We want a round robot vacuum cleaner for our online shop, for people in flats with hard floors and thin rugs who won't pay for a premium one. Plan on 100,000 a year, selling at about 99 euros, so it has to leave the factory for about 30. It must pass under furniture 80 mm off the floor and between chair legs 320 mm apart, and weigh no more than 1.8 kg. It should cross a 4 m room in 25 seconds, get over rug edges of 8 mm, and never drive down the stairs. I want 1.5 kPa of suction with the inlet blocked, and room for a quarter litre of dust, or 0.1 kg.

We already have approval to ship 7.4 V lithium packs, so use that voltage. It should run 1.3 hours on a charge at an average of 13 W, and recharge overnight, say within 8 hours, from a European 230 V socket (Europlug).

Returns would kill us. It travels by parcel, so it has to survive a 0.8 m drop in its box. Hair is the usual complaint. Customers should be able to change the battery and whatever wears against the floor with an ordinary cross-head screwdriver. People lean on anything that opens, so any lid or door must take 20 N at its edge when open. With the dust container out, a 5.6 mm rod (a small child's finger) must not reach the fan. How you build it and who makes it is up to you.

---

**1. Loads from the brief**

I plan on 1.5 kg, or 14.7 N. If the centre of mass lies 25 mm ahead of the axle (an estimate, to be weighed), a caster 110 mm ahead of it carries 14.7 × 25/110 = 3.3 N, and each drive wheel 5.7 N. The hard cases are a rug edge, a wheel over a stair, a hand on the open lid and the parcel drop.

**2. Everything side by side under 80 mm**

The fan with its duct is 47 mm tall and the battery 19 mm. Stacked on a floor 12 mm up, under 9 mm of deck and lid, they reach 87 mm, which is too high. So they lie in a row: caster and battery in front, bin in the middle, fan at the tail. The main board lies over the battery. The body comes out 71 mm high.

A bin that slides out of the tail would meet the fan, or carry it along with electrical contacts in the dust. The bin therefore lifts out under a top lid. It holds about 0.3 l after the filter's share.

**3. Suction and side brushes, no roller**

A driven roller cleans carpet better, but adds a fifth gear motor and two bearings that collect hair. The price and the returns decide against it. Two side brushes sweep dust toward a 72 × 10.6 mm slot, 7 mm above the floor, with a rubber scraper behind it.

**4. Air path**

- The slot narrows to a 38 × 10 mm riser. At an estimated 3.1 l/s the air rises at about 8 m/s. A rubber flap keeps the dust in the bin.
- The 56 mm impeller turns at 15,000 rpm. Its tip runs at 44 m/s, so ρu² is 2.3 kPa; 1.5 kPa needs 65% of that.
- The fan needs 4 mN m. Its 6.5 W motor gives 6.5/1571 = 4.1 mN m, with little to spare, so the torque must be measured at full flow; if it is higher, the fan needs a stronger motor. It is brushless, because brushes would wear at this speed.
- Ten bars in the duct's mouth leave slots of at most 5.1 mm. They hang from its roof. Free at the foot, a bar would give the 0.25 mm that lets a 5.6 mm rod through at about 0.6 N, so notches on the fan plate hold their feet.
- The air leaves through 151 holes of 1.7 mm in the tail.

**5. Drive wheels**

Brushed 370 motors serve the price. Three spur stages give (44 × 52 × 60)/12³ = 79:1. Two stages would need a wheel of 107 teeth, whose case would nearly touch the floor; with three, the case clears it by 12 mm. At 5,500 rpm the 60 mm wheels run at 0.22 m/s.

The caster's climb in section 6 asks 2.9 N × 0.03 m = 0.087 N m of each wheel. The 1.5 W motor gives 2.6 mN m × 79 × 0.7 = 0.144 N m.

Each module swings about its motor's sleeve and drops the wheel by 20 mm. A spring of 5.5 N on a 22.5 mm horn presses the wheel down with 5.5 × 22.5/47.7 = 2.6 N. That is less than the wheel's load, so the robot rides on firm upper stops. A wheel that hangs free drops and trips a switch, on which the controller is to halt all drives.

**6. Rug edges**

A 16 mm caster roller can't climb 8 mm, its own radius. Two sloped runners beside it, 4 mm above the floor, lift the nose first and leave the roller 4 mm. That takes about 3.3 × tan 60° = 5.7 N, against a grip of 2 × 5.7 × 0.6 = 6.8 N.

With the roller up on the edge, the back of the nozzle's sole rises by only 8 × 25/110 = 1.8 mm. At 5 mm above the floor it would rest on the rug and take load off the wheels; at 7 mm it passes 0.8 mm above. The scraper is 1 mm thick and must fold back in that gap, so it still presses on the rug. The skid under the tail reaches 112 mm behind the axle and sinks by 8 × 112/110 = 8.1 mm, so it stands 8.7 mm high.

**7. Side brushes**

Each has a small brushed motor and two stages, 30:1, for about 150 rpm. The motor gives 1.06 mN m × 30 × 0.8 = 0.025 N m against the 0.02 allowed for, or 0.27 N at the bristle tips. The controller reads the current, so it can stop or reverse a jammed brush. A felt washer keeps hair off the spindle. One screw frees each brush.

**8. Bumps and stairs**

The front half is a bumper with 4 mm of travel. Two sprung levers push it out with about 1.7 N together, and at a bump their vanes clear light beams on the main board, so no lead runs to the bumper. Three infrared sensors look down, at the nose and 60° to each side.

**9. Lid**

It opens to 100° on two steel pins, so it stays up by itself. A pull of 20 N at its far edge, 240 mm from the hinge, presses its nose on a stop with 20 × 240/11.3 = 425 N. The two hinge lugs take that and the pull itself at about 9 MPa, and gussets lead the stop's load into the deck.

**10. Power and leads**

- Two 18650 cells give 7.4 × 2.6 = 19.2 Wh, or 1.48 h at 13 W.
- A 12 V, 0.6 A wall adapter plugs straight into the robot. A charging dock would cost more and need a way to find it.
- A rocker switch cuts the pack off for shipping.
- In a 0.8 m drop with 20 mm of crush, the 100 g pack pulls 40 g, or 39 N. Two screws hold its hatch, not snaps.
- Fourteen plug-in leads meet at the main board; those of switch, jack and fan run beside the bin well. Wheel leads leave near the pivot, where they hardly move.

**Making, at 100,000 a year**

- Chassis, shell, lid, bumper, bin, nozzle and fan housings: injection-moulded ABS, clear for the bin. Ribs, bosses and wells come with the shot; walls need draft.
- Gear and brush cases, covers and pivot caps: moulded PA6-GF30, stiff enough to hold gear centres.
- Gears: moulded, acetal against PA6 so that unlike plastics mesh. Pinions: turned and hobbed brass.
- Wheel hubs: moulded PA6 with TPE tyres moulded on. Side brushes: TPU moulded round nylon tufts.
- Impeller and shroud: PC-ABS, moulded apart and welded, since closed vanes can't leave a simple mould.
- Axles and caster stem: cold-headed steel. Springs: coiled stainless wire.
- Scraper, flap, bumper strip, foams and felt: die cut.
- Bought: motors, pack, filter, switches, jack, screws, pins, magnets, adapter.

**Assembly**

1. Build wheel modules, brush drives, fan and caster on the bench.
2. Fit caster, cliff sensors, nozzle, switch and jack to the chassis.
3. Screw in the brush drives; lay in the wheel modules, cap them and hook on their springs.
4. Mount the fan. Pass the battery lead up through the bay's roof before the main board covers it. Fit levers and board, and plug in.
5. Fit button and its board to the shell, plug in its lead and screw the shell down from below.
6. Drop in the bin, pin the lid, and fit the bumper with its arc.
7. Fit battery, hatch and side brushes from below. All three stay within the customer's reach.

**Check against the brief**

- 80 mm furniture: met, 71 mm.
- 320 mm between chair legs: met, the body is 282 mm long and 280 wide; the bristles reach further and bend.
- 1.8 kg: not shown yet. The planned 1.5 kg leaves 0.3 kg, but the parts' weights have still to be added up.
- 4 m in 25 s: met, 18 s, and about 23 s with the pack down to 6 V.
- 8 mm rug edges: missed. The drive wheels are the weak point: both meeting a hard, square edge at once need a friction of about 0.9. At the 0.6 of section 6 they slip, so the tyres need a deeper tread that hooks over the edge, to be tried out; it may be louder on hard floors. The nozzle stands high for the sake of these edges, so its pickup must be tested too. Its scraper still takes load off the wheels at the edge, so a thinner, softer one must be tried.
- Stairs: to be tested. Nothing looks down behind, so in reverse only the wheel drop switches warn. The controller therefore lets a wheel run backward only over floor that the robot has just crossed.
- 1.5 kPa: to be tested. Swept-back vanes often give less than the 65% of section 4; the impeller must then be larger or turn faster, with more motor power.
- Dust: met, about 0.3 l against 0.25 l. The bin's two steps, 120 × 46 × 49 mm and 120 × 29 × 30 mm, make 0.37 l; filter and finger wells take about 0.06 l.
- 1.3 h at 13 W: met with a fresh pack, 1.48 h; it falls short once the pack has lost 12%. Whether an aged pack must still reach it is for you to say; if so, it needs 3 Ah cells, which allow a loss of 24%.
- 8 h charge: to be tested; 2.6 Ah/0.6 A is 4.3 h before the current tapers. Europlug: met, the bought 230 V adapter has one.
- 0.8 m parcel drop: to be tested; the box isn't designed yet.
- Screwdriver service: met for the battery (two screws), the side brushes (one each) and the nozzle with its scraper (two); missed for the tyres and the caster roller, which are held by pressed joints. Cross-head screws must hold them instead, the roller's within reach from below, the wheels' once bumper and shell are unscrewed and the module is lifted out; the room for these has to be worked out.
- Hair: to be tested. Skirts on the wheel hubs and felt on the brush spindles keep it out, but nothing guards the caster's pin. The screw that is to free the roller must also let the customer clear hair from there.
- 20 N on the open lid: to be tested.
- 5.6 mm rod: to be tested. The slots are 5.1 mm at most, and the bars are held at both ends. The test must push the rod in at mid-height, where held bars still bend.
- 30 euros: not costed; parts, tooling and assembly must be priced before moulds are ordered. Served by brushed drive motors, no roller and no dock.
- Trade-off accepted: without a roller it cleans deep carpet poorly.

The model that follows still lacks the deeper tread, the thinner scraper and the screws for tyres and roller, and the controller's program is no part of it. The robot can't be released until the duct's bars have kept the rod out and the program keeps to its rule for running backward, because people could get hurt. Tread, scraper, pickup, screws and cost must be settled before moulds are ordered.

design.py (build123d, millimetres) builds the pieces and their assembly, and ends with product, the parts list, where each made piece names the folder of its shop programs. Its other words: bodies: what moves as one, the first standing still; joins: how the copies of a body hold; joints: a tree, each at 0 in the pose drawn; stops: copies that meet at the end of a range; couples: gears, screws, belts and cables; followers: pushed along until they touch; rolls: how it runs on the floor; springs: their two ends; cables: drawn only; order: each copy with the way it comes from, and how far; show: about six seconds of the product at work; along: threaded on before the wire is fixed; beside: lies by the product; limbs: a latch, tab or flap that bends as part of its piece; yearly: how many are made in a year; spec: the ratings, loads, sizes and flows of such a product; drives: what moves each axis; tools: tool points with their payload. Part 1 of 4:

FILE: design.py
"""Slim round robot vacuum cleaner with its wall adapter. It drives toward +y, and +x is its right side."""
import functools
import math

from build123d import *


# ---------------------------------------------------------------- sizes
WALL, THIN, RIB, DRAFT = 2.0, 1.6, 1.2, 0.6  # shells, small housings, ribs; degrees
PLAY = 0.25  # between moulded faces that slide
ROOT_R, RIB_ROOT_R = 0.8, 0.5  # in the corners between walls, and at the roots of lips and rails
SCREW_D, PILOT_D, CLEAR_D, BOSS_D, PILOT_DEPTH = 2.6, 2.15, 3.0, 5.6, 9.0  # thread-forming screws
CORE_D, STOUT_D = 3.0, 8.0  # hollow under a boss, and the foot of a tall one

# Body
BODY_R, SEAM_Z, RIM_Z, RIM_ROUND, RIM_IN_R = 140.0, 27.0, 67.0, 5.5, 130.5
WALL_LEAN = 2.0  # degrees
DECK_Z, DECK_T, GROOVE_R = 64.7, 2.4, 129.5
SEAM_GAP = 0.2
BAND_R, CREASE_R, CREASE_Z = 139.4, 134.0, 14.5
FLOOR_Z, FLOOR_T, FLOOR_R = 9.5, 2.5, 118.0
FLOOR_RIBS, TAIL_RIBS = (-33.0, -22.0, -3.0), (95.0, 113.0)  # their y, and their radii
LIP_R, LIP_Z = 136.2, 29.4  # lip that centres the shell
LEDGE_Z, LEDGE_R, LEDGE_IN_R, NOSE_FLOOR_R = 15.5, 128.0, 112.0, 104.0  # front of the chassis
SPLIT_Y, SPLIT_LEAN = 3.0, 2.5  # where the fixed wall ends; degrees
SKID_Y, SKID_D, SKID_Z = -106.0, 36.0, 8.7  # it sinks by 8.1 while the caster stands on a rug's edge
RUNNER_X, RUNNER_Z, RUNNER_Y = 19.0, 4.0, (84.0, 97.0, 111.0, 125.5)  # beside the caster: they lift the nose over what passes under the bumper, and leave the roller 4 to climb
INSET_Y, INSET_Z = -60.0, 41.0
PORT_ANGLE, PORT_Z, PORT_R, PORT_SEAT = 70.0, 34.0, 138.0, (21.0, 11.6)  # jack on the right, switch on the left; degrees from the tail
SWITCH_CUT, JACK_D = (13.6, 8.6), 8.0  # KCD11 rocker; M8 x 1 panel jack for a 5.5 x 2.1 plug
TOWERS, TOWER_Z, TOWER_D = [(63.0, -109.0), (82.0, -12.0), (62.5, 104.5)], 50.0, 6.0  # right half

# Exhaust band
VENT_D, VENT_STEP, VENT_Z, VENT_RISE, VENT_ROWS = 1.7, 1.43, 33.4, 3.2, 7  # the step in degrees
VENT_OPEN, VENT_BLIND, DIMPLE_DEPTH = 22, 21, 1.05  # in the top row: pierced, and blind on each side

# Lid and button
LID_R, LID_EDGE_Z, LID_CROWN_Z, LID_T = 126.0, 68.5, 71.0, 2.5
NOTCH_W, NOTCH_H = 24.0, 2.7
HINGE_Y, HINGE_Z, HINGE_R, LID_OPEN = 114.5, 65.0, 2.4, 100.0  # high enough for the lid's edge to pass inside the bumper's rim
LUG_X, KNUCKLE_W, KNUCKLE_R, KNUCKLE_PLAY = (22.0, 34.0), 5.7, 3.0, 0.3  # each lug stands between two knuckles
HINGE_PIN, HINGE_BORE, PIN_GROOVE = (2.5, 24.0), 2.65, (2.8, 17.0)  # the pins go in along grooves under the lid
SHELF_Y, SHELF_Z, LID_STOP = 111.0, 52.6, (28.0, 3.0)  # the lid's nose dives here and meets a step
MAGNET_Y, MAGNET_D, MAGNET_H, MAGNET_SKIN = -104.0, 6.0, 2.0, 1.0
BUTTON_Y, BUTTON, BUTTON_Z, BUTTON_TRAVEL = 85.0, (33.0, 20.0), 70.2, 1.6
KEY_BOARD_Z, KEY_SCREW_X, KEY_BOARD, TACT_H = 54.4, 22.5, (-27.0, -21.0, 27.0, 9.0), 5.0

# Bumper
BUMP, BUMPER_YAW, BUMPER_Z, BUMPER_GAP = 4.0, 1.7, 15.2, 5.5  # a blow from one side turns it about the far peg until its end meets the fixed wall; degrees
BUMPER_BOSS_R, BUMPER_BOSS_Z, BUMPER_BOSSES = 135.4, 23.6, (25.0, 66.5)  # degrees from the nose
GUIDE_W, GUIDE_Y, GUIDE_PLAY = 16.0, 123.5, 0.8  # tab that rides on the shelf
ARC_IN_R, ARC_Z, TONGUE_R, TONGUES = 132.0, 12.8, 118.0, ((23.5, 24.0), (68.0, 12.0))  # degrees from the nose, and width
PEG, PEG_D, PEG_PLAY = (46.0, 113.0), 5.0, 0.3
SKIRT_BACK = 1.5  # centre of the shell's front, which leaves the bumper room to slide and turn
STRIP_Z, STRIP_H, STRIP_T, STRIP_ARC = 18.0, 6.0, 1.5, 130.0
LEVER, LEVER_Z, LEVER_H, LEVER_ANGLE, LEVER_NOSE_D, LEVER_SWING = (25.0, 114.0), 28.0, 6.0, 24.0, 5.0, 9.5
LEVER_SPRING_X, LEVER_SEAT_Y, LEVER_PAD_Y, VANE_Y, BEAM_X = 40.0, 101.0, 116.0, 96.0, 27.0
VANE_LAP = 0.9  # past the beam at rest; the vane moves 1.9 when the bumper turns, and 2.6 when it slides
LEVER_SPRING = dict(wire=0.4, outer=5.0, active_coils=8, free_length=20.0, fitted_length=LEVER_PAD_Y - LEVER_SEAT_Y, ends="closed")

# Gears: involute, 20 degrees
MODULE, PINION, SHIFT, BACKLASH = 0.5, 12, 0.3, 0.07  # backlash off each gear
WHEEL_TEETH, BRUSH_TEETH = (44, 52, 60), (66, 66)  # 79 to 1 and 30 to 1
GEAR_W, OUTPUT_W, GEAR_L, GEAR_PAD, PINION_W = 3.2, 4.2, 8.5, 0.3, 4.0
CASE_H, CASE_PAD, GEAR_Z, GEAR_ROOM = 13.0, 0.3, 2.4, 0.85  # both kinds of gear case
PIN_D, PIN_L, PIN_Z = 2.0, 12.0, 0.8  # ISO 2338 pins, shut in between case and cover
PRESS, PIN_PRESS, PIN_SEAT = 0.07, 0.02, 2.06  # interference of 4 and 2 mm pins in plastic, without their knurls or grooves; seat of a plain pin
CAN_D, CAN_BOSS_D, CAN_SCREWS, SHAFT_D, SHAFT_L = 24.4, 6.4, 17.0, 2.0, 6.2  # 370 and 320 can motors, ordered with M2.5 holes; a flat anvil presses each pinion flush with its shaft's end
WHEEL_CAN_L, BRUSH_CAN_L, CAN_EDGE_R, KNURL_D = 30.8, 21.0, 1.0, 2.05

# Wheel modules
WHEEL_D, WHEEL_W, WHEEL_X, HUB_D, TREADS = 60.0, 14.0, 102.0, 52.0, 24
PIVOT_Y, PIVOT_Z, CASE_X, DROP = 36.0, 35.0, 110.0, 25.0  # the drop in degrees, 20 at the wheel
SLEEVE_R, SLEEVE_L, CRADLES, CRADLE_W = 14.1, 30.0, (82.0, 108.4), 2.4
AXLE_D, AXLE_L, AXLE_X, POINT, COLLAR = 4.0, 28.0, 96.6, 0.3, (5.6, 1.2)  # the gear is pressed against the collar
HORN_H, HORN_X, ANCHOR_Y, NECK_D = 22.5, 116.5, -59.0, 4.6
FINGER_X, FINGER_Y, FINGER_LEAN = 100.0, (-1.5, 4.8), 13.0  # its back face, carried on to the pivot's height, and its front; degrees
CAP_Z, CAP_SCREWS = 49.8, [(83.5, 13.0), (94.0, 56.0)]
WHEEL_WELL, TYRE_WELL_X, TYRE_WELL_Y = (92.0, -43.7, 126.2, 30.0), 110.4, (14.0, 26.5)  # the opening; the tyre's own well, and its front above and below the motor
DROP_SWITCH, DROP_HOLES, DROP_PLUNGER = (18.5, 6.5, 5.3), 13.0, (2.8, 7.2)  # D2HW size; the free plunger's tip, from between the holes
DROP_PRESS, DROP_TRAVEL, DROP_PAD = 1.5, 2.1, 1.0  # it switches at 0.8
WHEEL_SPRING = dict(wire=0.8, outer=7.0, active_coils=74, free_length=61.0, fitted_length=88.0, ends="hooks")  # no initial tension; both lengths are of the coils alone, and an eye at each end reaches round its peg

# Side brushes
BRUSH, BRUSH_CASE_Z, BRUSH_BEND = (80.0, 80.0), 19.5, (190.0, 274.0)  # headings to the next gear axes
BRUSH_EARS = [(-36.0, 12.5), (0.5, -22.8), (-7.5, 22.0)]
SPINDLE_D, SPINDLE_HEX, TUBE_D, TUBE_Z = 7.0, 5.5, 10.4, 15.6
SPINDLE_Z, BRUSH_FLOAT = 9.8, 0.2  # its end, on which the screw's flange seats: the hub floats above, so no drag reaches the screw
SPINDLE_CORE_Z, SPINDLE_NECK_D, JOURNAL_D, JOURNAL_OUT = 2.5, 4.5, 3.0, 0.6  # the end of its cored hole; its top journal stands out of the cover, so the gate's stub is free
FELT_D, FELT_T = 13.5, 2.0
BRUSH_HUB_D, BRUSH_HUB_Z, BRUSH_DISH = 18.0, (7.6, 13.4), (11.0, 26.0)  # the hub turns in a dish of the chassis; its radii
BRUSH_ARM_R, BRUSH_ARM_Z, BRUSH_ARM_D, BRUSH_RAKE = 21.0, 11.0, 4.4, 20.0  # the arms leave the hub's rim at this height and point down; degrees
BRUSH_R, TUFT_D, TUFT_ROOT_R = 74.0, 2.4, 9.5  # the tips stand 14 past the flank

# Caster
CASTER_Y, TRAIL, ROLLER_D, ROLLER_W, FORK_R, CASTER_WELL_R = 103.0, 5.0, 16.0, 10.0, 15.0, 16.0
FORK_Z, CASTER_ROOF_Z, SOCKET_Z, STEM_D, CHEEK_X = 17.6, 23.6, 33.0, 4.0, (5.3, 8.0)

# Air way
WELL, WELL_Z = (-66.5, -41.0, 66.5, 38.0), 62.1
INTAKE_Y, INTAKE, INTAKE_Z, CHIMNEY, CHIMNEY_Z = 21.5, (72.0, 10.6), 7.0, (84.0, 19.0), 29.0
PORT, THROAT_Z = (38.0, 10.0), 13.0  # the riser: 3.1 l/s pass it at 8.4 m/s
NOZZLE_SCREW_X, NOZZLE, NOZZLE_SOLE = 50.0, (122.0, 37.0), (110.0, 16.0)  # it slopes from its outline to its sole
NOZZLE_SEAT_Z, NOZZLE_TOP_Z = 9.4, 10.6  # seat of the screws' heads and of the scraper, and the top of what covers it
GASKET_T, GASKET_GAP, GASKET_W = 3.0, 2.0, 4.0  # soft foam of 4 kPa, free and squeezed
BIN, BIN_Z, BIN_STEP_Y, BIN_STEP_R, BIN_DRAFT = (-62.0, -41.0, 62.0, 38.0), 62.6, 8.5, 1.0, 1.0
BIN_LUG_Z, FLAP_T, FLAP_PEGS, FLAP_PEG_Y = 48.6, 0.5, (-14.0, 0.0, 14.0), 29.5
BIN_MAGNET, MAGNET_SUNK = (54.0, 29.0), 0.1  # two pairs draw the bin onto its posts with 11 N, against 3 N of foam
FILTER, FILTER_WEDGE, RAIL_Z, RAIL_DRAFT = (76.0, 46.0, 11.0), 0.4, 56.0, 0.5
FILTER_SEAL_T, FILTER_SEAL_GAP, FILTER_SEAL_W = 2.0, 1.35, 3.0  # foam, free and squeezed
FAN_Y, FAN_Z, FAN_TOP_Z, FAN_SEAT_Z, IMPELLER_R, EYE_R, VANES = -84.0, 30.0, 42.8, 27.6, 28.0, 11.0, 9
VOLUTE_R, VOLUTE_STEP, OUTLET_Y, OUTLET_X = 33.2, 2.4, -44.0, -29.0  # about the fan's axis
OUTLET_SEAL, OUTLET_SEAL_W, OUTLET_GAP = (77.0, 21.6), 2.5, 2.15  # opening, width and squeezed thickness of the foam round the pierced vents
IMPELLER_Z, VANE_H, VANE_ROOT_R, FAN_SHAFT_Z, NECK_GAP = 32.4, 8.0, 0.7, 36.0, 0.35
FAN_MOUNTS, FAN_SCREWS = [(47.5, -5.0), (-42.0, 22.0), (-41.5, -18.0)], [(36.0, 23.0), (-39.0, 6.0), (43.0, -28.0)]
MOUTH_Y, MOUTH, HOOD_BOW = 41.2, (64.0, 12.0), 140.0  # the duct's bow round the fan's eye in degrees
GRILLE_BARS, GRILLE_PITCH, GRILLE_Y = 10, 6.0, (35.0, 39.0)  # in the duct's mouth: they keep fingers from the impeller while the bin is out
GROMMET_D, GROMMET_NECK, GROMMET_LIP, FAN_CAN = 10.0, 7.6, 2.0, (28.0, 14.0)

# Battery, boards, sensors
PACK, BAY, BAY_Z, HATCH_SCREW_X = (68.0, 37.0, 19.0), (-39.0, 40.6, 39.0, 79.4), 33.0, 45.0  # two 18650 cells
LEAD_HOLE = (-38.0, 41.6, -25.0, 50.6)  # in the bay's roof; it passes the lead's JST XHP-3 plug, 9.8 x 5.7, and its other end
PACK_X, PACK_PLUG, BATTERY_PAD = 4.0, (6.2, 20.0, 10.0), (44.0, 30.0)  # the pack lies off centre, beside its plug
BOARD_T, MAIN_Z, MAIN_BOARD, MAIN_SCREWS = 1.6, 42.0, (-48.0, 45.0, 48.0, 112.0), [(33.0, 61.0), (11.0, 99.0)]
SOCKET_X, SOCKET_Y, SOCKET_H = 44.0, 49.5, 7.0  # rows of sockets along the board's sides and back
SIGNAL_PITCH = 1.5  # JST ZH, for the button and the drop switches
SIDE_SOCKETS = {"wheel": 57.0, "drop": 69.0, "brush": 77.0, "cliff": 86.5}
BACK_SOCKETS = {"battery": -20.0, "switch": -7.0, "jack": 4.0, "button": 14.0, "fan": 28.0}
CLIFF_R, CLIFF_ANGLE, CLIFF, CLIFF_Z, CLIFF_EAR, CLIFF_EYE_X = 127.0, 60.0, (19.0, 10.0), 26.0, 13.0, 4.6
CABLE_FORKS = (2.0, 18.0)  # their y, beside the bin well
CLIFF_HOLE, CLIFF_BLADE = (13.6, 5.6), (1.3, 3.8)  # the blade passes through the window, between lamp and receiver

# Wall adapter
ADAPTER, ADAPTER_AT, ADAPTER_TURN, ADAPTER_PLUG_Y = (27.0, 68.0, 40.0), (-169.0, -169.0), 19.0, 26.0
EUROPLUG, EURO_PIN, EURO_PITCH = (18.0, 13.7, 35.3), (4.0, 19.0), 18.0  # EN 50075


# ---------------------------------------------------------------- sizes that follow
def tan(degrees):
    return math.tan(math.radians(degrees))


def polar(r, degrees, about=(0, 0)):
    return (about[0] + r * math.cos(math.radians(degrees)), about[1] + r * math.sin(math.radians(degrees)))


def both(*points):
    """Points of the right half, and their twins on the left."""
    return [(side * x, y) for x, y in points for side in (1, -1)]


def wall_r(z):
    return BODY_R - (z - SEAM_Z) * tan(WALL_LEAN)


def centres(teeth):
    return MODULE * (PINION + teeth) / 2


def tip_r(teeth):
    return MODULE * (teeth / 2 + 1 - SHIFT)


def sleeve_r(x):
    return SLEEVE_R - (CASE_X - x) * tan(DRAFT)


FLOOR_TOP, LEDGE_TOP, DECK_UNDER, PART_Z = FLOOR_Z + FLOOR_T, LEDGE_Z + WALL, DECK_Z - DECK_T, SEAM_Z - SEAM_GAP
RIM_TOP = CASE_H - THIN
SKIRT_R = wall_r(RIM_Z) - WALL - 1 - BUMP + SKIRT_BACK
ARM_L = sum(map(centres, WHEEL_TEETH))
ARM_ANGLE = 180 + math.degrees(math.asin((PIVOT_Z - WHEEL_D / 2) / ARM_L))
ARM_AXES = [polar(sum(map(centres, WHEEL_TEETH[:k])), ARM_ANGLE) for k in range(4)]  # motor, two pins, axle
ARM_SCREWS = [polar(across, ARM_ANGLE - 90, polar(along, ARM_ANGLE)) for along, across in ((37.5, 15.0), (37.5, -15.0), (9.0, 14.0))]
WHEEL_Y = PIVOT_Y + ARM_AXES[3][0]
BRUSH_PIN = polar(centres(BRUSH_TEETH[1]), BRUSH_BEND[0])
BRUSH_MOTOR = polar(centres(BRUSH_TEETH[0]), BRUSH_BEND[1], BRUSH_PIN)
BAY_Y = (BAY[1] + BAY[3]) / 2
PACK_END = PACK_X - PACK[0] / 2
PACK_PLUG_X = (BAY[0] + PACK_END - 0.5 - THIN) / 2
BIN_FLOOR_Z = CHIMNEY_Z + GASKET_GAP
MOUTH_Z = FAN_TOP_Z + THIN + MOUTH[1] / 2
CAP_TOP = CAP_Z + THIN
SPRING_Z = PIVOT_Z + HORN_H
SWITCH_X, SWITCH_Z = FINGER_X + 0.2, CAP_TOP + DROP_PAD + DROP_SWITCH[2] / 2
FINGER_TILT = DROP - FINGER_LEAN


def finger_back(z):
    """Where the stop finger's back face is at full drop."""
    return PIVOT_Y + FINGER_Y[0] * math.cos(math.radians(FINGER_LEAN)) / math.cos(math.radians(FINGER_TILT)) - (z - PIVOT_Z) * tan(FINGER_TILT)


SWITCH_Y = finger_back(SWITCH_Z + 0.95) - DROP_PLUNGER[1] + DROP_PRESS  # its holes; the finger presses it at full drop
SPRING_Y = PIVOT_Y - WHEEL_SPRING["outer"] / 2 + 0.4
HINGE_X = (LUG_X[0] - KNUCKLE_PLAY - KNUCKLE_W, LUG_X[1] + KNUCKLE_PLAY + KNUCKLE_W)
SWITCH_SCREW, SWITCH_PEG = ((SWITCH_X + way * DROP_HOLES / 2, SWITCH_Y) for way in (-1, 1))
CLIFF_PLACES = [Pos(*polar(CLIFF_R, 90 - a)) * Rot(0, 0, turn - a) for a, turn in ((0, 0), (CLIFF_ANGLE, 180), (-CLIFF_ANGLE, 0))]
PORT_PLANES = [Plane((*polar(PORT_R, a), PORT_Z), x_dir=(*polar(1, a + 90), 0), z_dir=(*polar(1, a), 0)) for a in (-PORT_ANGLE - 90, PORT_ANGLE - 90)]
BUMPER_SCREWS = both(*(polar(BUMPER_BOSS_R, 90 - a) for a in BUMPER_BOSSES))


# ---------------------------------------------------------------- features
def outline(*corners):
    """A polygon; a third number rounds that corner."""
    with BuildSketch() as sketch:
        Polygon(*(corner[:2] for corner in corners), align=None)
        for x, y, *radius in corners:
            if radius:
                fillet(sketch.vertices().sort_by_distance((x, y, 0))[0], radius[0])
    return sketch.sketch


def panel(x0, y0, x1, y1, radius=0.0, grow=0.0):
    """A rectangle between two corners, grown all round."""
    with BuildSketch() as sketch:
        with Locations(((x0 + x1) / 2, (y0 + y1) / 2)):
            size = abs(x1 - x0) + 2 * grow, abs(y1 - y0) + 2 * grow
            RectangleRounded(*size, radius + grow) if radius else Rectangle(*size)
    return sketch.sketch


def centred(size, radius=0.0, grow=0.0, at=(0, 0)):
    return panel(at[0] - size[0] / 2, at[1] - size[1] / 2, at[0] + size[0] / 2, at[1] + size[1] / 2, radius, grow)


def link(a, b, width):
    """A bar with round ends on two points."""
    with BuildSketch() as sketch:
        with Locations(((a[0] + b[0]) / 2, (a[1] + b[1]) / 2)):
            SlotCenterToCenter(math.dist(a, b), width, rotation=math.degrees(math.atan2(b[1] - a[1], b[0] - a[0])))
    return sketch.sketch


def stadium(size, grow=0.0, y=0.0):
    half = (size[0] - size[1]) / 2
    return link((-half, y), (half, y), size[1] + 2 * grow)


def twin(sketch):
    """The faces of a sketch of the right half, and their mirror images."""
    return [*sketch.faces(), *(face.mirror(Plane.YZ) for face in sketch.faces())]


def pad(sketch, z0, z1, draft=DRAFT, mode=Mode.ADD):
    """Extrudes faces from z0 to z1; they narrow toward z1 by the draft."""
    faces = [face for item in (sketch if isinstance(sketch, list) else [sketch]) for face in item.faces()]
    prisms = [Solid.extrude(Pos(0, 0, z0) * face, (0, 0, z1 - z0)) for face in faces]
    if draft:
        neutral = Plane((0, 0, z0), z_dir=(0, 0, z1 - z0))
        prisms = [prism.draft([side for side in prism.faces() if abs(side.normal_at().Z) < 0.5], neutral, draft) for prism in prisms]
    return add(prisms, mode=mode)


def pocket(sketch, z0, z1, draft=DRAFT):
    return pad(sketch, z0, z1, draft, Mode.SUBTRACT)


def posts(points, d, z0, z1, draft=DRAFT, mode=Mode.ADD):
    """Round posts of diameter d at z1, widening toward z0 by the draft."""
    tip, root, height = d / 2, d / 2 + abs(z1 - z0) * tan(draft), abs(z1 - z0)
    with Locations(*((x, y, (z0 + z1) / 2) for x, y in points)):
        if not draft:
            return Cylinder(tip, height, mode=mode)
        return Cone(*((root, tip) if z1 > z0 else (tip, root)), height, mode=mode)


def holes(points, d, z0, z1, draft=0.0):
    return posts(points, d, z0, z1, draft, Mode.SUBTRACT)


def pilots(points, mouth, floor):
    """Cored holes for thread-forming screws."""
    return holes(points, PILOT_D - 2 * abs(floor - mouth) * tan(DRAFT), mouth, floor, DRAFT)


def lead_in(points, d, z, way, size=0.3):
    """A chamfer at the mouth of holes that run from z along way."""
    return holes(points, d - 0.2, z - way * 0.1, z + way * (size + 0.1), 45)


def turned(*corners, mode=Mode.ADD, at=(0, 0)):
    """Revolves a profile of (radius, height) corners about an upright axis."""
    return revolve(Pos(*at) * (Plane.XZ * outline(*corners)), Axis((*at, 0), (0, 0, 1)), mode=mode)


def across(sketch, x0, x1, mode=Mode.ADD):
    """Extrudes a profile of (y, z) along x."""
    return extrude(Plane.YZ.offset(x0) * sketch, x1 - x0, dir=(1, 0, 0), mode=mode)


def inside_corners(builder, wider=2.0):
    """The sharp hollow edges between faces that are wider than a mere step."""
    sides, corners = {}, ShapeList()
    for face in builder.faces():
        if 2 * face.area / sum(edge.length for edge in face.edges()) > wider:
            for edge in face.edges():
                sides.setdefault(edge, []).append(face)
    for edge, faces in sides.items():
        if len(faces) == 2:
            first, second = (face.normal_at(edge @ 0.5) for face in faces)
            if first.cross(second).dot(edge % 0.5) < -0.85:
                corners.append(edge)
    return corners


def level(edges, *heights):
    """Those edges that lie at one of these heights."""
    return edges.filter_by(lambda edge: any(abs((edge @ 0.3).Z - z) + abs((edge @ 0.6).Z - z) < 0.001 for z in heights))


def ahead(gap=0.0):
    """Profile of all that lies ahead of the fixed wall's end."""
    low, high = (SPLIT_Y + gap + (RIM_Z - z) * tan(SPLIT_LEAN) for z in (-20, 100))
    return outline((low, -20), (200, -20), (200, 100), (high, 100))


def teeth_outline(teeth, shift):
    """Involute teeth, the first one on +x."""
    pitch, pressure = MODULE * teeth / 2, math.radians(20)
    base, root, tip = pitch * math.cos(pressure), pitch + MODULE * (shift - 1.25), pitch + MODULE * (shift + 1)
    involute = lambda angle: math.tan(angle) - angle
    thickness = MODULE * (math.pi / 2 + 2 * shift * math.tan(pressure)) - BACKLASH
    half = lambda r: math.degrees(thickness / (2 * pitch) + involute(pressure) - involute(math.acos(base / max(r, base))))
    start, step = max(base, root), 360 / teeth
    flank = (start, start + 0.45 * (tip - start), tip)
    edges = []
    for a in (k * step for k in range(teeth)):
        edges += [Edge.make_three_point_arc(*(polar(r, a + way * half(r)) for r in flank)) for way in (-1, 1)]
        edges.append(Edge.make_three_point_arc(*(polar(tip, a + way * half(tip)) for way in (-1, 0, 1))))
        edges.append(Edge.make_three_point_arc(*(polar(root, a + turn) for turn in (half(root), step / 2, step - half(root)))))
        if root < base:
            edges += [Edge.make_line(*(polar(r, a + way * half(root)) for r in (root, base))) for way in (-1, 1)]
    return Face(Wire(edges))


def left(part):
    with BuildPart() as twin_part:
        add(part)
        mirror(about=Plane.YZ, mode=Mode.REPLACE)
    return twin_part.part


O = [(0, 0)]


# ---------------------------------------------------------------- chassis
@functools.cache
def chassis_form(inside=False):
    """The pan, filled; or the room inside it."""
    with BuildPart() as front:
        if inside:
            turned((0, FLOOR_TOP), (NOSE_FLOOR_R - 0.6, FLOOR_TOP, 4), (LEDGE_IN_R - 0.6, LEDGE_TOP, 6), (200, LEDGE_TOP), (200, LIP_Z + 1), (0, LIP_Z + 1))
        else:
            turned((0, FLOOR_Z), (NOSE_FLOOR_R, FLOOR_Z, 6), (LEDGE_IN_R, LEDGE_Z, 4), (LEDGE_R, LEDGE_Z), (LEDGE_R, LEDGE_TOP), (0, LEDGE_TOP))
        across(ahead(), -210, 210, Mode.INTERSECT)
    with BuildPart() as form:
        if inside:
            turned((0, FLOOR_TOP), (FLOOR_R - 0.3, FLOOR_TOP, 8), (CREASE_R - 1.4, CREASE_Z + 1.7, 1), (LIP_R - 0.1, 24.5), (LIP_R + 0.05, LIP_Z + 1), (0, LIP_Z + 1))
        else:
            turned((0, FLOOR_Z), (FLOOR_R, FLOOR_Z, 10), (CREASE_R, CREASE_Z, 2), (BAND_R, PART_Z), (0, PART_Z))
        across(ahead(), -210, 210, Mode.SUBTRACT)
        add(front.part)
        if inside:
            posts([(0, SKID_Y)], SKID_D - 3, FLOOR_TOP + 4, SKID_Z + FLOOR_T, 15)
        else:
            posts([(0, SKID_Y)], SKID_D, FLOOR_TOP + 1, SKID_Z, 15)
        near, far = BRUSH_DISH
        for spindle in both(BRUSH):
            if inside:
                turned((0, FLOOR_Z), (far + 3, FLOOR_Z), (far + 3, FLOOR_TOP - 1.7), (near + 0.4, LEDGE_TOP), (0, LEDGE_TOP), mode=Mode.SUBTRACT, at=spindle)
            else:
                turned((0, FLOOR_Z - 1.2), (far + 3, FLOOR_Z - 1.2), (near, LEDGE_Z), (0, LEDGE_Z), mode=Mode.SUBTRACT, at=spindle)
    return form.part


def inset_zone(gap=0.0):
    """Profile of the black insets on both flanks."""
    return outline((INSET_Y - gap - 0.3, PART_Z), (20, PART_Z), (20, INSET_Z + gap), (INSET_Y - gap + 0.4, INSET_Z + gap))


def hatch_outline(grow=0.0):
    with BuildSketch() as sketch:
        add(panel(*BAY, 3, grow))
        add(link((-HATCH_SCREW_X, BAY_Y), (HATCH_SCREW_X, BAY_Y), 10 + 2 * grow))
    return sketch.sketch


@functools.cache
def chassis_hollows():
    """What is open from below: battery bay, intake, caster well and screw towers."""
    with BuildPart() as hollows:
        pad(panel(*BAY, 3), FLOOR_Z, BAY_Z)
        pad(hatch_outline(), FLOOR_Z, FLOOR_TOP, 0)
        pad(centred(CHIMNEY, 4, at=(0, INTAKE_Y)), FLOOR_Z, CHIMNEY_Z - WALL)
        posts([(0, CASTER_Y)], 2 * CASTER_WELL_R, FLOOR_Z, CASTER_ROOF_Z)
        fillet(level(hollows.edges(), BAY_Z, CHIMNEY_Z - WALL, CASTER_ROOF_Z), ROOT_R)
        posts(both(*TOWERS), TOWER_D, FLOOR_Z, TOWER_Z - WALL)
    return hollows.part


def tall_bosses():
    """Places, heights and necks of the bosses that are cored from below."""
    return [(both(*CAP_SCREWS), CAP_Z, 0), (both((HORN_X, ANCHOR_Y)), SPRING_Z - 0.6, 1.2), (both(LEVER), LEVER_Z + LEVER_H / 2 + 0.3, 0),
            (both(*((BRUSH[0] + x, BRUSH[1] + y) for x, y in BRUSH_EARS)), BRUSH_CASE_Z + RIM_TOP - THIN, 0),
            ([(x, FAN_Y + y) for x, y in FAN_MOUNTS], FAN_Z - GROMMET_LIP, THIN + 2 * GROMMET_LIP - 0.3)]


def port_rooms():
    """Seats and holes of the switch and the jack, shaped so that slides can leave them along x."""
    (switch, jack), deep = PORT_PLANES, THIN + 0.15
    seats = [Solid.extrude(plane * centred(PORT_SEAT, 1).face(), (side * 40, 0, 0)) for plane, side in zip(PORT_PLANES, (-1, 1))]
    back = switch.offset(-deep) * centred(SWITCH_CUT).face()
    bore = Solid.make_cylinder(JACK_D / 2 + 0.2, 10, Plane(jack.offset(-deep / 2).origin - (5, 0, 0), z_dir=(1, 0, 0))).split(jack.offset(-deep))
    return [seats[0] + Solid.extrude(back, switch.z_dir * 2) + Solid.extrude(back, (-2.2, 0, 0)), seats[1] + bore]


def runners():
    tail, heel, toe, tip = RUNNER_Y
    with BuildPart() as pair:
        pad(twin(panel(RUNNER_X - 1, tail - 5, RUNNER_X + 1, tip)), LEDGE_Z + 0.5, RUNNER_Z - 1)
        across(outline((tail, FLOOR_Z), (heel, RUNNER_Z, 8), (toe, RUNNER_Z, 8), (tip + 1, LEDGE_Z - 0.5), (tip + 1, LEDGE_Z + 0.5), (LEDGE_IN_R - 2.5, LEDGE_Z + 0.5), (NOSE_FLOOR_R - 2.5, FLOOR_Z + 1), (tail, FLOOR_Z + 1)),
               -30, 30, Mode.INTERSECT)
    with BuildPart() as guards:  # ramps before and behind the heads of the hatch's screws
        for way in (1, -1):
            for side in (1, -1):
                across(outline(*((BAY_Y + way * y, z) for y, z in ((5.3, FLOOR_Z + 1), (5.3, FLOOR_Z - 2.3), (6.3, FLOOR_Z - 2.3), (12, FLOOR_Z), (12, FLOOR_Z + 1)))),
                       side * HATCH_SCREW_X - 0.8, side * HATCH_SCREW_X + 0.8)
    return [*pair.part.solids(), *guards.part.solids()]


def has_room(edge):
    """Whether a corner of the chassis can take a fillet: inside the pan, clear of the wheel modules, and not in a narrow gap."""
    x, y, z = edge @ 0.5
    narrow = [(NOZZLE_SCREW_X, INTAKE_Y), (HATCH_SCREW_X, BAY_Y), (LEVER_SPRING_X, LEVER_SEAT_Y + 3), (BRUSH[0] + BRUSH_EARS[2][0], BRUSH[1] + BRUSH_EARS[2][1])]
    by_wheel = abs(x) > CRADLES[1] or abs(x) > WHEEL_WELL[0] - (3 if y > PIVOT_Y - 16 else 1) and WHEEL_WELL[1] - 1 < y < TYRE_WELL_Y[1] + 1
    skid_outside = math.dist((x, y), (0, SKID_Y)) < SKID_D and FLOOR_Z - 0.1 < z < FLOOR_TOP - 0.1
    return not (by_wheel or skid_outside or any(math.dist((abs(x), y), spot) < BOSS_D / 2 + 0.7 for spot in narrow))


def make_chassis():
    x0, y0, x1, y1 = WHEEL_WELL
    rail = panel(x1, -14, x1 + 2.6, PIVOT_Y + 1.5)
    with BuildPart() as housings:  # round the intake, the battery and the caster
        pad(centred(CHIMNEY, 4, WALL, (0, INTAKE_Y)), FLOOR_Z, CHIMNEY_Z)
        pad(panel(BAY[0], BAY[1] + 0.3, BAY[2], BAY[3], 3, WALL), FLOOR_Z, BAY_Z + WALL)
        posts([(0, CASTER_Y)], 2 * (CASTER_WELL_R + 1.8), FLOOR_Z, CASTER_ROOF_Z + WALL)
        fillet(level(housings.edges(), CHIMNEY_Z, CASTER_ROOF_Z + WALL), WALL)
    with BuildPart() as fittings:  # all that stands on the pan
        # bin well, with ribs that centre the bin and a notch for the fan's duct
        pad(panel(*WELL, 4, 2.3), FLOOR_Z, WELL_Z, 0.55)
        pocket(panel(*WELL, 4, 0.5), WELL_Z, FLOOR_Z, 0.55)
        pad([face for y in (-25, 25) for face in twin(panel(BIN[2] - 0.3, y - 0.9, WELL[2] + 1.4, y + 0.9))], FLOOR_Z, 40)
        posts(both(BIN_MAGNET), MAGNET_D + 2.6, FLOOR_Z, BIN_FLOOR_Z)
        forks = [face for y in CABLE_FORKS for face in twin(panel(WELL[2] + 1.2, y - 1.1, WELL[2] + 10, y + 1.1))]  # the shell closes them over the leads
        pad(forks, FLOOR_Z, WELL_Z - 0.1, 0.55)
        pocket([face for y in CABLE_FORKS for face in twin(panel(WELL[2] + 2.6, y - 2, WELL[2] + 7, y + 2))], WELL_Z, WELL_Z - 11)
        pocket(centred((MOUTH[0] + 2 * GASKET_W + 5, 12), at=(0, WELL[1])), WELL_Z, FAN_TOP_Z - 3, 3)
        # intake chimney, battery bay, caster well and towers
        add(housings.part.solids())
        pad(link((-HATCH_SCREW_X, BAY_Y), (HATCH_SCREW_X, BAY_Y), 14), FLOOR_Z, FLOOR_TOP + WALL)
        posts([(0, CASTER_Y)], STEM_D + 4, CASTER_ROOF_Z, SOCKET_Z)
        posts(both(*TOWERS), TOWER_D + 2 * THIN, FLOOR_Z, TOWER_Z)
        # wheel wells and the cradles of the suspension pivots
        with BuildSketch() as tyre_well:
            add(panel(x0, y0, TYRE_WELL_X, PIVOT_Y + 10, 2, 2.1))
            add(panel(x0, y0, TYRE_WELL_X, PIVOT_Y + 20, 2), mode=Mode.SUBTRACT)
            add([panel(x0 + 3, WHEEL_Y - 20, x1, PIVOT_Y + 20), panel(x0 - 3, PIVOT_Y - 15, x1, PIVOT_Y + 20)], mode=Mode.SUBTRACT)
        pad(twin(tyre_well.sketch), FLOOR_Z, CAP_Z, 0.55)
        sill = TYRE_WELL_Y[1]
        pad(twin(outline((x0 - 1.9, PIVOT_Y - 16), (x0 - 0.2, PIVOT_Y - 16), (x0 - 0.2, sill), (CRADLES[1], sill), (CRADLES[1], sill + 1.7), (x0 - 1.9, sill + 1.7))), FLOOR_Z, PIVOT_Z - SLEEVE_R + 1.2)
        pad([face for x, back in zip(CRADLES, (16.5, PIVOT_Y - sill)) for face in twin(panel(x - CRADLE_W / 2 - 0.25, PIVOT_Y - back, x + CRADLE_W / 2 + 0.25, PIVOT_Y + 16.5))], FLOOR_Z, PIVOT_Z)
        for x in (side * x for x in CRADLES for side in (1, -1)):
            with Locations(Plane.YZ.offset(x) * Pos(PIVOT_Y, PIVOT_Z)):
                Cylinder(sleeve_r(abs(x)) + 0.15, CRADLE_W + 2, mode=Mode.SUBTRACT)
        pocket(twin(panel(CRADLES[1] - 3, PIVOT_Y - 17, CRADLES[1] + 3, PIVOT_Y - 8)), PIVOT_Z + 1, PIVOT_Z - 6)
        pad(twin(panel(x1 - 0.1, -14.1, x1 + 2.7, SPLIT_Y + 2.2)), FLOOR_Z, LEDGE_TOP)
        # seats of the lever springs
        pad(twin(panel(LEVER_SPRING_X - 4.6, LEVER_SEAT_Y - 2.2, LEVER_SPRING_X + 4.6, LEVER_SEAT_Y + 4)), FLOOR_Z, LEVER_Z + 3.5)
        pocket(twin(panel(LEVER_SPRING_X - 2.8, LEVER_SEAT_Y - 0.04, LEVER_SPRING_X + 2.8, LEVER_SEAT_Y + 6)), LEVER_Z + 3.5, FLOOR_Z)
        pad(twin(panel(LEVER_SPRING_X - 3.2, LEVER_SEAT_Y + 2.2, LEVER_SPRING_X + 3.2, LEVER_SEAT_Y + 3.9)), FLOOR_Z, LEVER_Z - 2.6)
        # ribs across the floor
        pad([face for y in FLOOR_RIBS for face in twin(panel(WELL[2] + 1, y - 0.7, x0 - 1, y + 0.7))], FLOOR_Z, FLOOR_TOP + 6)
        for r in TAIL_RIBS:
            with BuildSketch() as rib:
                SlotArc(Edge.make_three_point_arc(*(polar(r, a) for a in (-31, -50, -68))), 1.4)
            pad(twin(rib.sketch), FLOOR_Z, FLOOR_TOP + 6)
        # bosses
        for points, top, neck in tall_bosses():
            posts(points, BOSS_D, FLOOR_Z, top)
            if top > TOWER_Z - 5:
                posts(points, STOUT_D, FLOOR_Z, top - PILOT_DEPTH)
            if neck:
                posts(points, NECK_D - 0.1, top, top + neck)
        posts(both(LEVER), BOSS_D + 2, FLOOR_Z, LEVER_Z - LEVER_H / 2)
        posts(both((NOZZLE_SCREW_X, INTAKE_Y)), BOSS_D, FLOOR_Z, NOZZLE_TOP_Z + PILOT_DEPTH)
        posts(both((HATCH_SCREW_X, BAY_Y)), BOSS_D, FLOOR_Z, FLOOR_TOP + 7.4)
        posts(both(MAIN_SCREWS[0]), BOSS_D, BAY_Z, MAIN_Z)
        posts(both(MAIN_SCREWS[1]), BOSS_D, CASTER_ROOF_Z, MAIN_Z)
    with BuildPart() as under:
        pad(panel(-150, -150, 150, 150), 0, LEDGE_Z + 0.5, 0)
        add(Pos(0, 0, 0.5) * chassis_form(), mode=Mode.SUBTRACT)
    with BuildPart() as insets:
        turned((wall_r(PART_Z) - WALL, PART_Z), (wall_r(PART_Z), PART_Z), (wall_r(INSET_Z), INSET_Z), (wall_r(INSET_Z) - 1.4 + 0.1, INSET_Z))
        across(inset_zone(), -150, 150, Mode.INTERSECT)
        across(ahead(), -150, 150, Mode.SUBTRACT)
    with BuildPart() as lip:
        turned((LIP_R + 0.05, PART_Z), (LIP_R + 1.5, PART_Z), (LIP_R + 1.45, LIP_Z - 0.6), (LIP_R + 1.0, LIP_Z), (LIP_R + 0.1, LIP_Z))
        across(panel(INSET_Y - 2, 0, 200, 50), -150, 150, Mode.SUBTRACT)
    ears = [tuple((place * Pos(CLIFF_EAR, 0)).position)[:2] for place in CLIFF_PLACES]
    with BuildPart() as chassis:
        add(chassis_form())
        add(chassis_form(inside=True), mode=Mode.SUBTRACT)
        add(fittings.part - under.part)
        fillet(inside_corners(chassis).filter_by(has_room), ROOT_R)  # roots of walls, ribs and bosses
        add([insets.part, lip.part])
        pad(twin(panel(29, BIN[3] - 0.6, 31, WELL[3] + 1.4)), FLOOR_TOP, MOUTH_Z)  # they take the push of the duct's gasket
        pocket(panel(BIN[0] + 2, BIN[1] + 11, BIN[2] - 2, BIN_STEP_Y - 0.5), FLOOR_TOP, FLOOR_TOP - 0.5, 0)  # the bin stands on its back edge and two posts
        # wheel openings, each with a rail outboard that takes the module's thrust
        thrust_x = CASE_X + CASE_H + 0.9
        pad(twin(rail) + twin(panel(thrust_x - 3, y1, x1 + 1, PIVOT_Y + 6)), LEDGE_Z, LEDGE_TOP, 0)
        pocket(twin(outline((x0, y0, 2), (TYRE_WELL_X, y0, 2), (TYRE_WELL_X, WHEEL_Y - 20), (x1, WHEEL_Y - 20), (x1, y1), (thrust_x - 0.3, y1), (thrust_x - 0.3, PIVOT_Y + 3), (CASE_X - 0.1, PIVOT_Y + 3),
                            (CASE_X - 0.1, sill), (x0, sill))), FLOOR_Z - 1, LEDGE_TOP + 1, 0)
        pad(twin(panel(x1, -14, x1 + WALL, PIVOT_Y + 1.5)), LEDGE_TOP, 24)
        pad(twin(panel(thrust_x, PIVOT_Y - 1.2, x1 + 1, PIVOT_Y + 1.2)), LEDGE_TOP, PIVOT_Z + 2)
        add(runners())
        # cliff sensor seats
        pad([place * panel(-CLIFF[0] / 2 - 1, -5, CLIFF_EAR + 3.4, CLIFF[1] / 2 + 0.4, 2) for place in CLIFF_PLACES[::2]]
            + [CLIFF_PLACES[1] * panel(-CLIFF[0] / 2 - 1, 5, CLIFF_EAR + 3.4, -CLIFF[1] / 2 - 0.4, 2)], LEDGE_Z, LEDGE_TOP, 0)
        posts(ears, BOSS_D - 0.4, LEDGE_TOP, CLIFF_Z - THIN)
        pocket([place * centred(CLIFF_HOLE, 1) for place in CLIFF_PLACES], LEDGE_Z - 1, LEDGE_TOP + 1, 0)
        pilots(ears, CLIFF_Z, LEDGE_TOP - 0.8)
        # seats of switch and jack
        pad([Pos(*polar(PORT_R, a)) * Rot(0, 0, a) * panel(-THIN - 0.1, -12, 0.9, 12) for a in (PORT_ANGLE - 90, -PORT_ANGLE - 90)], PART_Z, INSET_Z, 0.5)
        add(port_rooms(), mode=Mode.SUBTRACT)
        # openings and holes
        add(chassis_hollows(), mode=Mode.SUBTRACT)
        pocket(centred(PORT, 3, THIN + 0.2, (0, INTAKE_Y)), CHIMNEY_Z + 1, CHIMNEY_Z - 3, 0)
        pocket(panel(*LEAD_HOLE, 2), BAY_Z - 1, BAY_Z + 3, 0)
        pocket([centred((PEG_D + 2 * PEG_PLAY, PEG_D + BUMP + 0.1), 2, at=(x, y - BUMP / 2)) for x, y in both(PEG)], LEDGE_Z - 1, LEDGE_TOP + 1, 0)
        holes(both(BRUSH), TUBE_D + 0.7, FLOOR_Z, LEDGE_TOP + 1)
        holes(both(BIN_MAGNET), MAGNET_D + 0.15, BIN_FLOOR_Z + 1, BIN_FLOOR_Z - MAGNET_SUNK - MAGNET_H)
        holes(both(BIN_MAGNET), MAGNET_D - 0.6, FLOOR_Z - 1, BIN_FLOOR_Z - MAGNET_SUNK - MAGNET_H - THIN, DRAFT)
        holes([(0, CASTER_Y)], STEM_D + 0.2, CASTER_ROOF_Z - 1, SOCKET_Z + 1)
        holes(both(*TOWERS), CLEAR_D, TOWER_Z - 3, TOWER_Z + 1)
        for points, top, neck in tall_bosses():
            pilots(points, top + neck, top + neck - PILOT_DEPTH)
            holes(points, STOUT_D - 2 * THIN if top > TOWER_Z - 5 else CORE_D, FLOOR_Z - 1, top - PILOT_DEPTH - THIN + (neck if top < FAN_Z else 0), DRAFT)
        pilots(both((NOZZLE_SCREW_X, INTAKE_Y)), FLOOR_Z - 1, NOZZLE_TOP_Z + PILOT_DEPTH - THIN)
        holes(both((NOZZLE_SCREW_X, INTAKE_Y)), BOSS_D + 3.4, FLOOR_Z - 1, NOZZLE_TOP_Z, DRAFT)  # for the nozzle's screw seats
        pilots(both((HATCH_SCREW_X, BAY_Y)), FLOOR_Z - 1, FLOOR_TOP + 6.5)
        pilots(both(MAIN_SCREWS[0]), MAIN_Z + 1, BAY_Z + WALL - 0.5)
        pilots(both(MAIN_SCREWS[1]), MAIN_Z, MAIN_Z - 7.5)
        holes(both(MAIN_SCREWS[1]), CORE_D, CASTER_ROOF_Z, MAIN_Z - 7.5 - THIN, DRAFT)
    return chassis.part


# ---------------------------------------------------------------- top shell, lid, button
def rim_corners(inside=False):
    """Wall and rounded rim, as the shell and the bumper share them."""
    return (wall_r(RIM_Z - WALL * inside) - WALL * inside, RIM_Z - WALL * inside, RIM_ROUND - WALL * inside)


def shell_back(inside=False):
    """The rear of the shell, filled; or the room inside it."""
    with BuildPart() as form:
        if inside:
            turned((0, SEAM_Z), (BODY_R - WALL, SEAM_Z), rim_corners(True), (GROOVE_R + 2.6, RIM_Z - WALL), (GROOVE_R + 1.3, DECK_UNDER), (0, DECK_UNDER))
        else:
            turned((0, SEAM_Z), (BODY_R, SEAM_Z), rim_corners(), (RIM_IN_R + 0.3, RIM_Z, 1.2), (GROOVE_R, DECK_Z), (0, DECK_Z))
            across(ahead(), -150, 150, Mode.SUBTRACT)
    return form.part


def shell_front(inside=False):
    """The front of the shell, which stands back by the bumper's travel, filled; or the room inside it."""
    w, bottom = WALL * inside, SHELF_Z - WALL
    skirt, top = SKIRT_R - w, DECK_UNDER if inside else DECK_Z
    with BuildPart() as form:
        turned((0, bottom), (skirt + (DECK_Z - bottom) * tan(1), bottom), (skirt, top, 3.5 - w), (0, top), at=(0, -SKIRT_BACK))
        across(outline((SHELF_Y - w, SHELF_Z - w), (200, SHELF_Z - w), (200, 80), (SHELF_Y - w - (80 - SHELF_Z + w) * tan(1), 80)), -150, 150, Mode.SUBTRACT)
        if not inside:
            across(ahead(), -150, 150, Mode.INTERSECT)
    return form.part


def vent_pins():
    """The core pins of the exhaust band, which all leave toward the tail: long ones pierce it, short ones dimple it."""
    pins = []
    for row in range(VENT_ROWS):
        z, pierced = VENT_Z + row * VENT_RISE, VENT_OPEN - row % 2
        for k in range(-VENT_BLIND, pierced + VENT_BLIND):
            out = Vector(*polar(1, (k - (pierced - 1) / 2) * VENT_STEP - 90))
            spot = out * wall_r(z) + (0, 0, z)
            if 0 <= k < pierced:
                pins.append(Solid.make_cylinder(VENT_D / 2, WALL + 1.2, Plane(spot - (0, 0.6, 0), z_dir=(0, 1, 0))))
            else:  # slimmer as the wall turns away, so that the dimples keep their size
                shank = Solid.make_cylinder(VENT_D / 2 * math.sqrt(-out.Y), 4, Plane(spot - (0, 1.2, 0), z_dir=(0, 1, 0)))
                pins.append(shank.split(Plane(spot - out * DIMPLE_DEPTH, z_dir=out)))
    return pins


LUG_WINDOW = (LUG_X[0] - 1, SHELF_Y - 0.5, LUG_X[1] + 1, HINGE_Y + HINGE_R + 1)  # lets the core reach each lug
LUG_ROOT_Z, SHUT_OFF = HINGE_Z - HINGE_R - 1.1, 3.5  # degrees by which steel that shuts on steel leans


def lug_window(side, z):
    (x0, y0, x1, y1), lean = LUG_WINDOW, (z - SHELF_Z + WALL) * tan(SHUT_OFF)
    return Pos(0, 0, z) * panel(side * (x0 + lean), y0 + lean / 5, side * (x1 - lean), y1 - lean)


def plain_shell():
    """The top shell without its exhaust band."""
    key_bosses = both((KEY_SCREW_X, BUTTON_Y))
    with BuildPart() as front:
        add(shell_front())
        add(shell_front(inside=True), mode=Mode.SUBTRACT)
    with BuildPart() as gussets:  # they lead the push on the lid's stop into the deck
        pad([face for x in (6, HINGE_X[0], LUG_X[0] + 2, LUG_X[1] - 2, HINGE_X[1]) for face in twin(panel(x - 0.75, SHELF_Y - 13, x + 0.75, SHELF_Y - 1))], DECK_UNDER, SHELF_Z)
        across(outline((SHELF_Y - 13, DECK_UNDER), (SHELF_Y - 13, DECK_UNDER - 1), (SHELF_Y - WALL, SHELF_Z + 1), (SHELF_Y, SHELF_Z + 1), (SHELF_Y, DECK_UNDER)), -50, 50, Mode.INTERSECT)
    with BuildPart() as shell:
        add(shell_back())
        add(shell_back(inside=True), mode=Mode.SUBTRACT)
        add(front.part)
        across(inset_zone(SEAM_GAP), -150, 150, Mode.SUBTRACT)
        # bosses and seats under the deck
        posts(both(*TOWERS), BOSS_D, DECK_UNDER, TOWER_Z)
        posts(key_bosses, BOSS_D, DECK_UNDER, KEY_BOARD_Z + BOARD_T)
        pilots(both(*TOWERS), TOWER_Z, DECK_UNDER)
        pilots(key_bosses, KEY_BOARD_Z, DECK_UNDER + 0.7)
        posts([(0, MAGNET_Y)], MAGNET_D + 2.6, DECK_UNDER, DECK_Z - MAGNET_SKIN - MAGNET_H, 0)
        holes([(0, MAGNET_Y)], MAGNET_D + 0.15, DECK_UNDER - 2, DECK_Z - MAGNET_SKIN)
        pad([panel(x - RIB / 2, -100, x + RIB / 2, WELL[1] - 5) for x in (-55, 55)] + twin(panel(WELL[2] + 5, -RIB / 2 - 30, WHEEL_WELL[0] - 3.5, RIB / 2 - 30)), DECK_UNDER, DECK_UNDER - 3, 0)
        # openings for bin, button and fingertip
        pocket(panel(*WELL, 4, 0.2), DECK_Z + 1, DECK_UNDER, 0)
        pad(stadium(BUTTON, 1.7, BUTTON_Y), DECK_Z, DECK_Z + 1)
        pocket(stadium(BUTTON, PLAY + 0.1, BUTTON_Y), DECK_Z + 1, DECK_UNDER, 0)
        pocket(stadium((NOTCH_W, 9), y=-LID_R + 3.5), DECK_Z + 1, DECK_UNDER - 1, 0)
        # hinge lugs, the lid's stop and the bumper's guide
        lug = outline((SHELF_Y - 1, LUG_ROOT_Z), (HINGE_Y + HINGE_R, HINGE_Z - HINGE_R, HINGE_R - 0.1), (HINGE_Y + HINGE_R, HINGE_Z + HINGE_R, HINGE_R - 0.1),
                      (HINGE_Y - 1.8, HINGE_Z + HINGE_R, 2), (HINGE_Y - 7, DECK_Z), (SHELF_Y - 1, DECK_Z - 1))
        for side in (1, -1):
            loft([lug_window(side, z) for z in (SHELF_Z - WALL, LUG_ROOT_Z)], mode=Mode.SUBTRACT)
            across(lug, *sorted(side * x for x in LUG_X))
        with Locations(Plane.YZ * Pos(HINGE_Y, HINGE_Z)):
            Cylinder(HINGE_BORE / 2, 2 * LUG_X[1] + 1, mode=Mode.SUBTRACT)
        pad(panel(-LID_STOP[0] / 2, SHELF_Y - 0.5, LID_STOP[0] / 2, LID_STOP_Y), SHELF_Z, SHELF_Z + LID_STOP[1], 0)
        add(gussets.part)
        pad(twin(panel(GUIDE_W / 2 + GUIDE_PLAY, GUIDE_Y - 2, GUIDE_W / 2 + GUIDE_PLAY + THIN, GUIDE_Y + 6)), SHELF_Z, SHELF_Z + 2.4, 0)
    return shell.part


def make_top_shell():
    with BuildPart() as shell:
        add(plain_shell())
        add(vent_pins(), mode=Mode.SUBTRACT, clean=False)
    return shell.part


LID_STOP_Y = HINGE_Y + (LID_R - HINGE_Y) * math.cos(math.radians(LID_OPEN)) + (DECK_Z - HINGE_Z) * math.sin(math.radians(LID_OPEN))


def crown(inside=False):
    """Half section of the lid, filled; or of the room under it."""
    t = LID_T * inside
    edge = LID_R - 1.8 * inside
    with BuildSketch(Plane.XZ) as section:
        with BuildLine():
            TangentArc((0, LID_CROWN_Z - t), (edge - 0.1, LID_EDGE_Z - t), tangent=(1, 0))
            Polyline((edge - 0.1, LID_EDGE_Z - t), (edge, DECK_Z), (0, DECK_Z), (0, LID_CROWN_Z - t))
        make_face()
        fillet(section.vertices().sort_by_distance((edge, LID_EDGE_Z, 0))[0], 1 if inside else 1.8)
    return section.sketch


ARCH_R = (NOTCH_W ** 2 / 4 + NOTCH_H ** 2) / (2 * NOTCH_H)

ARCH = Plane((0, -LID_R, DECK_Z + NOTCH_H), x_dir=(1, 0, 0), z_dir=(0, 1, -tan(4))) * Pos(0, ARCH_R)


def lid_form():
    """The lid, filled; its edge rises over the finger notch."""
    with BuildPart() as form:
        with Locations(ARCH):
            Cylinder(ARCH_R + 1.7, 44)
        turned((100, DECK_Z + 1), (LID_R - 0.1, DECK_Z + 1), (LID_R - 0.5, 75), (100, 75), mode=Mode.INTERSECT)
        revolve(crown(), Axis.Z)
    return form.part


def make_lid():
    with BuildPart() as underside:
        pad([panel(x - RIB / 2, -95, x + RIB / 2, 95) for x in (-45, 45)], LID_CROWN_Z, DECK_Z + 0.3)
        pad([panel(-95, y - RIB / 2, 95, y + RIB / 2) for y in (-55, 55)], LID_CROWN_Z, DECK_Z + 0.3)
        posts([(0, MAGNET_Y)], MAGNET_D + 2.6, LID_CROWN_Z, DECK_Z + 0.2)
        across(outline((98, DECK_Z + 2.8), (110, DECK_Z + 0.4), (130, DECK_Z + 0.4), (130, 72), (98, 72)), -90, 90)  # the nose thickens for the stop's load
        revolve(crown(), Axis.Z, mode=Mode.INTERSECT)
    with BuildPart() as knuckles:
        back, front, low = HINGE_Y - KNUCKLE_R, HINGE_Y + KNUCKLE_R, HINGE_Z - KNUCKLE_R
        eye = outline((back, low, KNUCKLE_R - 0.1), (front, low, KNUCKLE_R - 0.1), (front + 0.1, DECK_Z + 1.5), (back - 0.1, DECK_Z + 1.5))
        for side in (1, -1):
            across(eye, *sorted(side * x for x in HINGE_X))
    with BuildPart() as lid:
        add(lid_form())
        revolve(crown(inside=True), Axis.Z, mode=Mode.SUBTRACT)
        with Locations(ARCH):
            Cylinder(ARCH_R, 36, mode=Mode.SUBTRACT)
        add([*underside.part.solids(), *knuckles.part.solids()])
        holes([(0, MAGNET_Y)], MAGNET_D + 0.15, DECK_Z, DECK_Z + 0.2 + MAGNET_H)
        pocket(stadium(BUTTON, 0.6, BUTTON_Y), LID_CROWN_Z + 1, DECK_Z, 0)
        roof = HINGE_Z + HINGE_R + KNUCKLE_PLAY
        lug_room = outline((HINGE_Y - 8.2, low - 1), (front + 0.4, low - 1), (front + 0.3, roof, 2.9), (HINGE_Y - 1.9, roof, 2), (HINGE_Y - 8.2, DECK_Z - 0.2))
        for side in (1, -1):
            across(lug_room, *sorted((side * (LUG_X[0] - KNUCKLE_PLAY), side * (LUG_X[1] + KNUCKLE_PLAY))), Mode.SUBTRACT)
        with Locations(*(Plane.YZ.offset(side * (HINGE_X[1] - HINGE_PIN[1] / 2)) * Pos(HINGE_Y, HINGE_Z) for side in (1, -1))):  # blind: each pin is pressed to its floor
            Cylinder((HINGE_PIN[0] - PIN_PRESS) / 2, HINGE_PIN[1], mode=Mode.SUBTRACT)
        with Locations(*(Plane.YZ.offset(side * (HINGE_X[1] + PIN_GROOVE[1] / 2)) * Pos(HINGE_Y, HINGE_Z) for side in (1, -1))):
            Cylinder(PIN_GROOVE[0] / 2, PIN_GROOVE[1], mode=Mode.SUBTRACT)
    return lid.part


def make_button():
    flange_z, board_top = DECK_UNDER - 1.4, KEY_BOARD_Z + BOARD_T
    with BuildPart() as button:
        pad(stadium(BUTTON, 0.08), DECK_UNDER, BUTTON_Z)
        fillet(button.edges().group_by(Axis.Z)[-1], 1)
        pad(stadium(BUTTON, 2), flange_z, DECK_UNDER, 0)
        pocket(stadium(BUTTON, -1.5), flange_z, BUTTON_Z - THIN)
        posts(O, 3, BUTTON_Z - THIN, board_top + TACT_H)  # bears on the switch
        fillet(level(button.edges(), BUTTON_Z - THIN), ROOT_R)
        fillet(level(inside_corners(button, 1), DECK_UNDER), PLAY)  # it stays within the gap to the deck
        posts(both((BUTTON[0] / 2 + 0.3, 0)), 2.4, flange_z, board_top + BUTTON_TRAVEL)  # stop feet
    return button.part


# ---------------------------------------------------------------- bumper
def bumper_r(z):
    return wall_r(z) if z >= SEAM_Z else BODY_R + (SEAM_Z - z) * tan(DRAFT)


def bumper_inside():
    return (BODY_R - WALL, SEAM_Z), rim_corners(True), (RIM_IN_R, RIM_Z - WALL + 0.15)


def make_bumper():
    with BuildPart() as bumper:
        turned((bumper_r(BUMPER_Z) - WALL, BUMPER_Z), (bumper_r(BUMPER_Z), BUMPER_Z), (BODY_R, SEAM_Z), rim_corners(), (RIM_IN_R + 0.3, RIM_Z, 1.2), *bumper_inside()[::-1])
        across(ahead(BUMPER_GAP), -150, 150, Mode.INTERSECT)
        # screw bosses and the guide tab
        for a in (90 - side * a for a in BUMPER_BOSSES for side in (1, -1)):
            spot = polar(BUMPER_BOSS_R, a)
            pad(Pos(*spot) * Rot(0, 0, a) * outline((-2.8, -2.8, 2.7), (3.4, -2.8), (3.4, 2.8), (-2.8, 2.8, 2.7)), BUMPER_BOSS_Z, BUMPER_Z)
        pilots(BUMPER_SCREWS, BUMPER_Z, BUMPER_BOSS_Z - THIN)
        nose = wall_r(SHELF_Z) - 1.2
        extrude(Plane.XZ.offset(-nose) * panel(-GUIDE_W / 2, SHELF_Z, GUIDE_W / 2, SHELF_Z + WALL), nose - GUIDE_Y, taper=DRAFT)
    return bumper.part


def make_bumper_arc():
    with BuildPart() as arc:
        turned((ARC_IN_R, ARC_Z), (BODY_R, ARC_Z, 1), (BODY_R + 0.1, BUMPER_Z), (ARC_IN_R, BUMPER_Z))
        across(ahead(BUMPER_GAP), -150, 150, Mode.INTERSECT)
        pad([Rot(0, 0, 90 - side * a) * panel(TONGUE_R, -w / 2, ARC_IN_R + 3, w / 2, 2) for a, w in TONGUES for side in (1, -1)], ARC_Z, BUMPER_Z, 0)
        posts(both(PEG), PEG_D, BUMPER_Z, LEDGE_TOP + 0.6, 0)
        holes(both(PEG), 2, ARC_Z, LEDGE_TOP - 0.6)
        pad([Rot(0, 0, a) * panel(BODY_R - WALL - 1.5, -3, BODY_R - WALL - 0.1, 3) for a in (45, 90, 135)], BUMPER_Z, BUMPER_Z + 2, 0)
        holes(BUMPER_SCREWS, CLEAR_D, BUMPER_Z - 3, BUMPER_Z + 1)
    return arc.part


STRIP_R = bumper_r(STRIP_Z + STRIP_H / 2)


def make_bumper_strip():
    with BuildPart() as strip:
        with BuildSketch(Plane.XZ.rotated((0, 0, 90 - STRIP_ARC / 2))):
            add(panel(STRIP_R, 0, STRIP_R + STRIP_T, STRIP_H))
        revolve(axis=Axis.Z, revolution_arc=STRIP_ARC)
    return strip.part


LEVER_NOSE = polar(wall_r(LEVER_Z + LEVER_H / 2) - WALL - LEVER_NOSE_D / 2, 90 - LEVER_ANGLE, (-LEVER[0], -LEVER[1]))
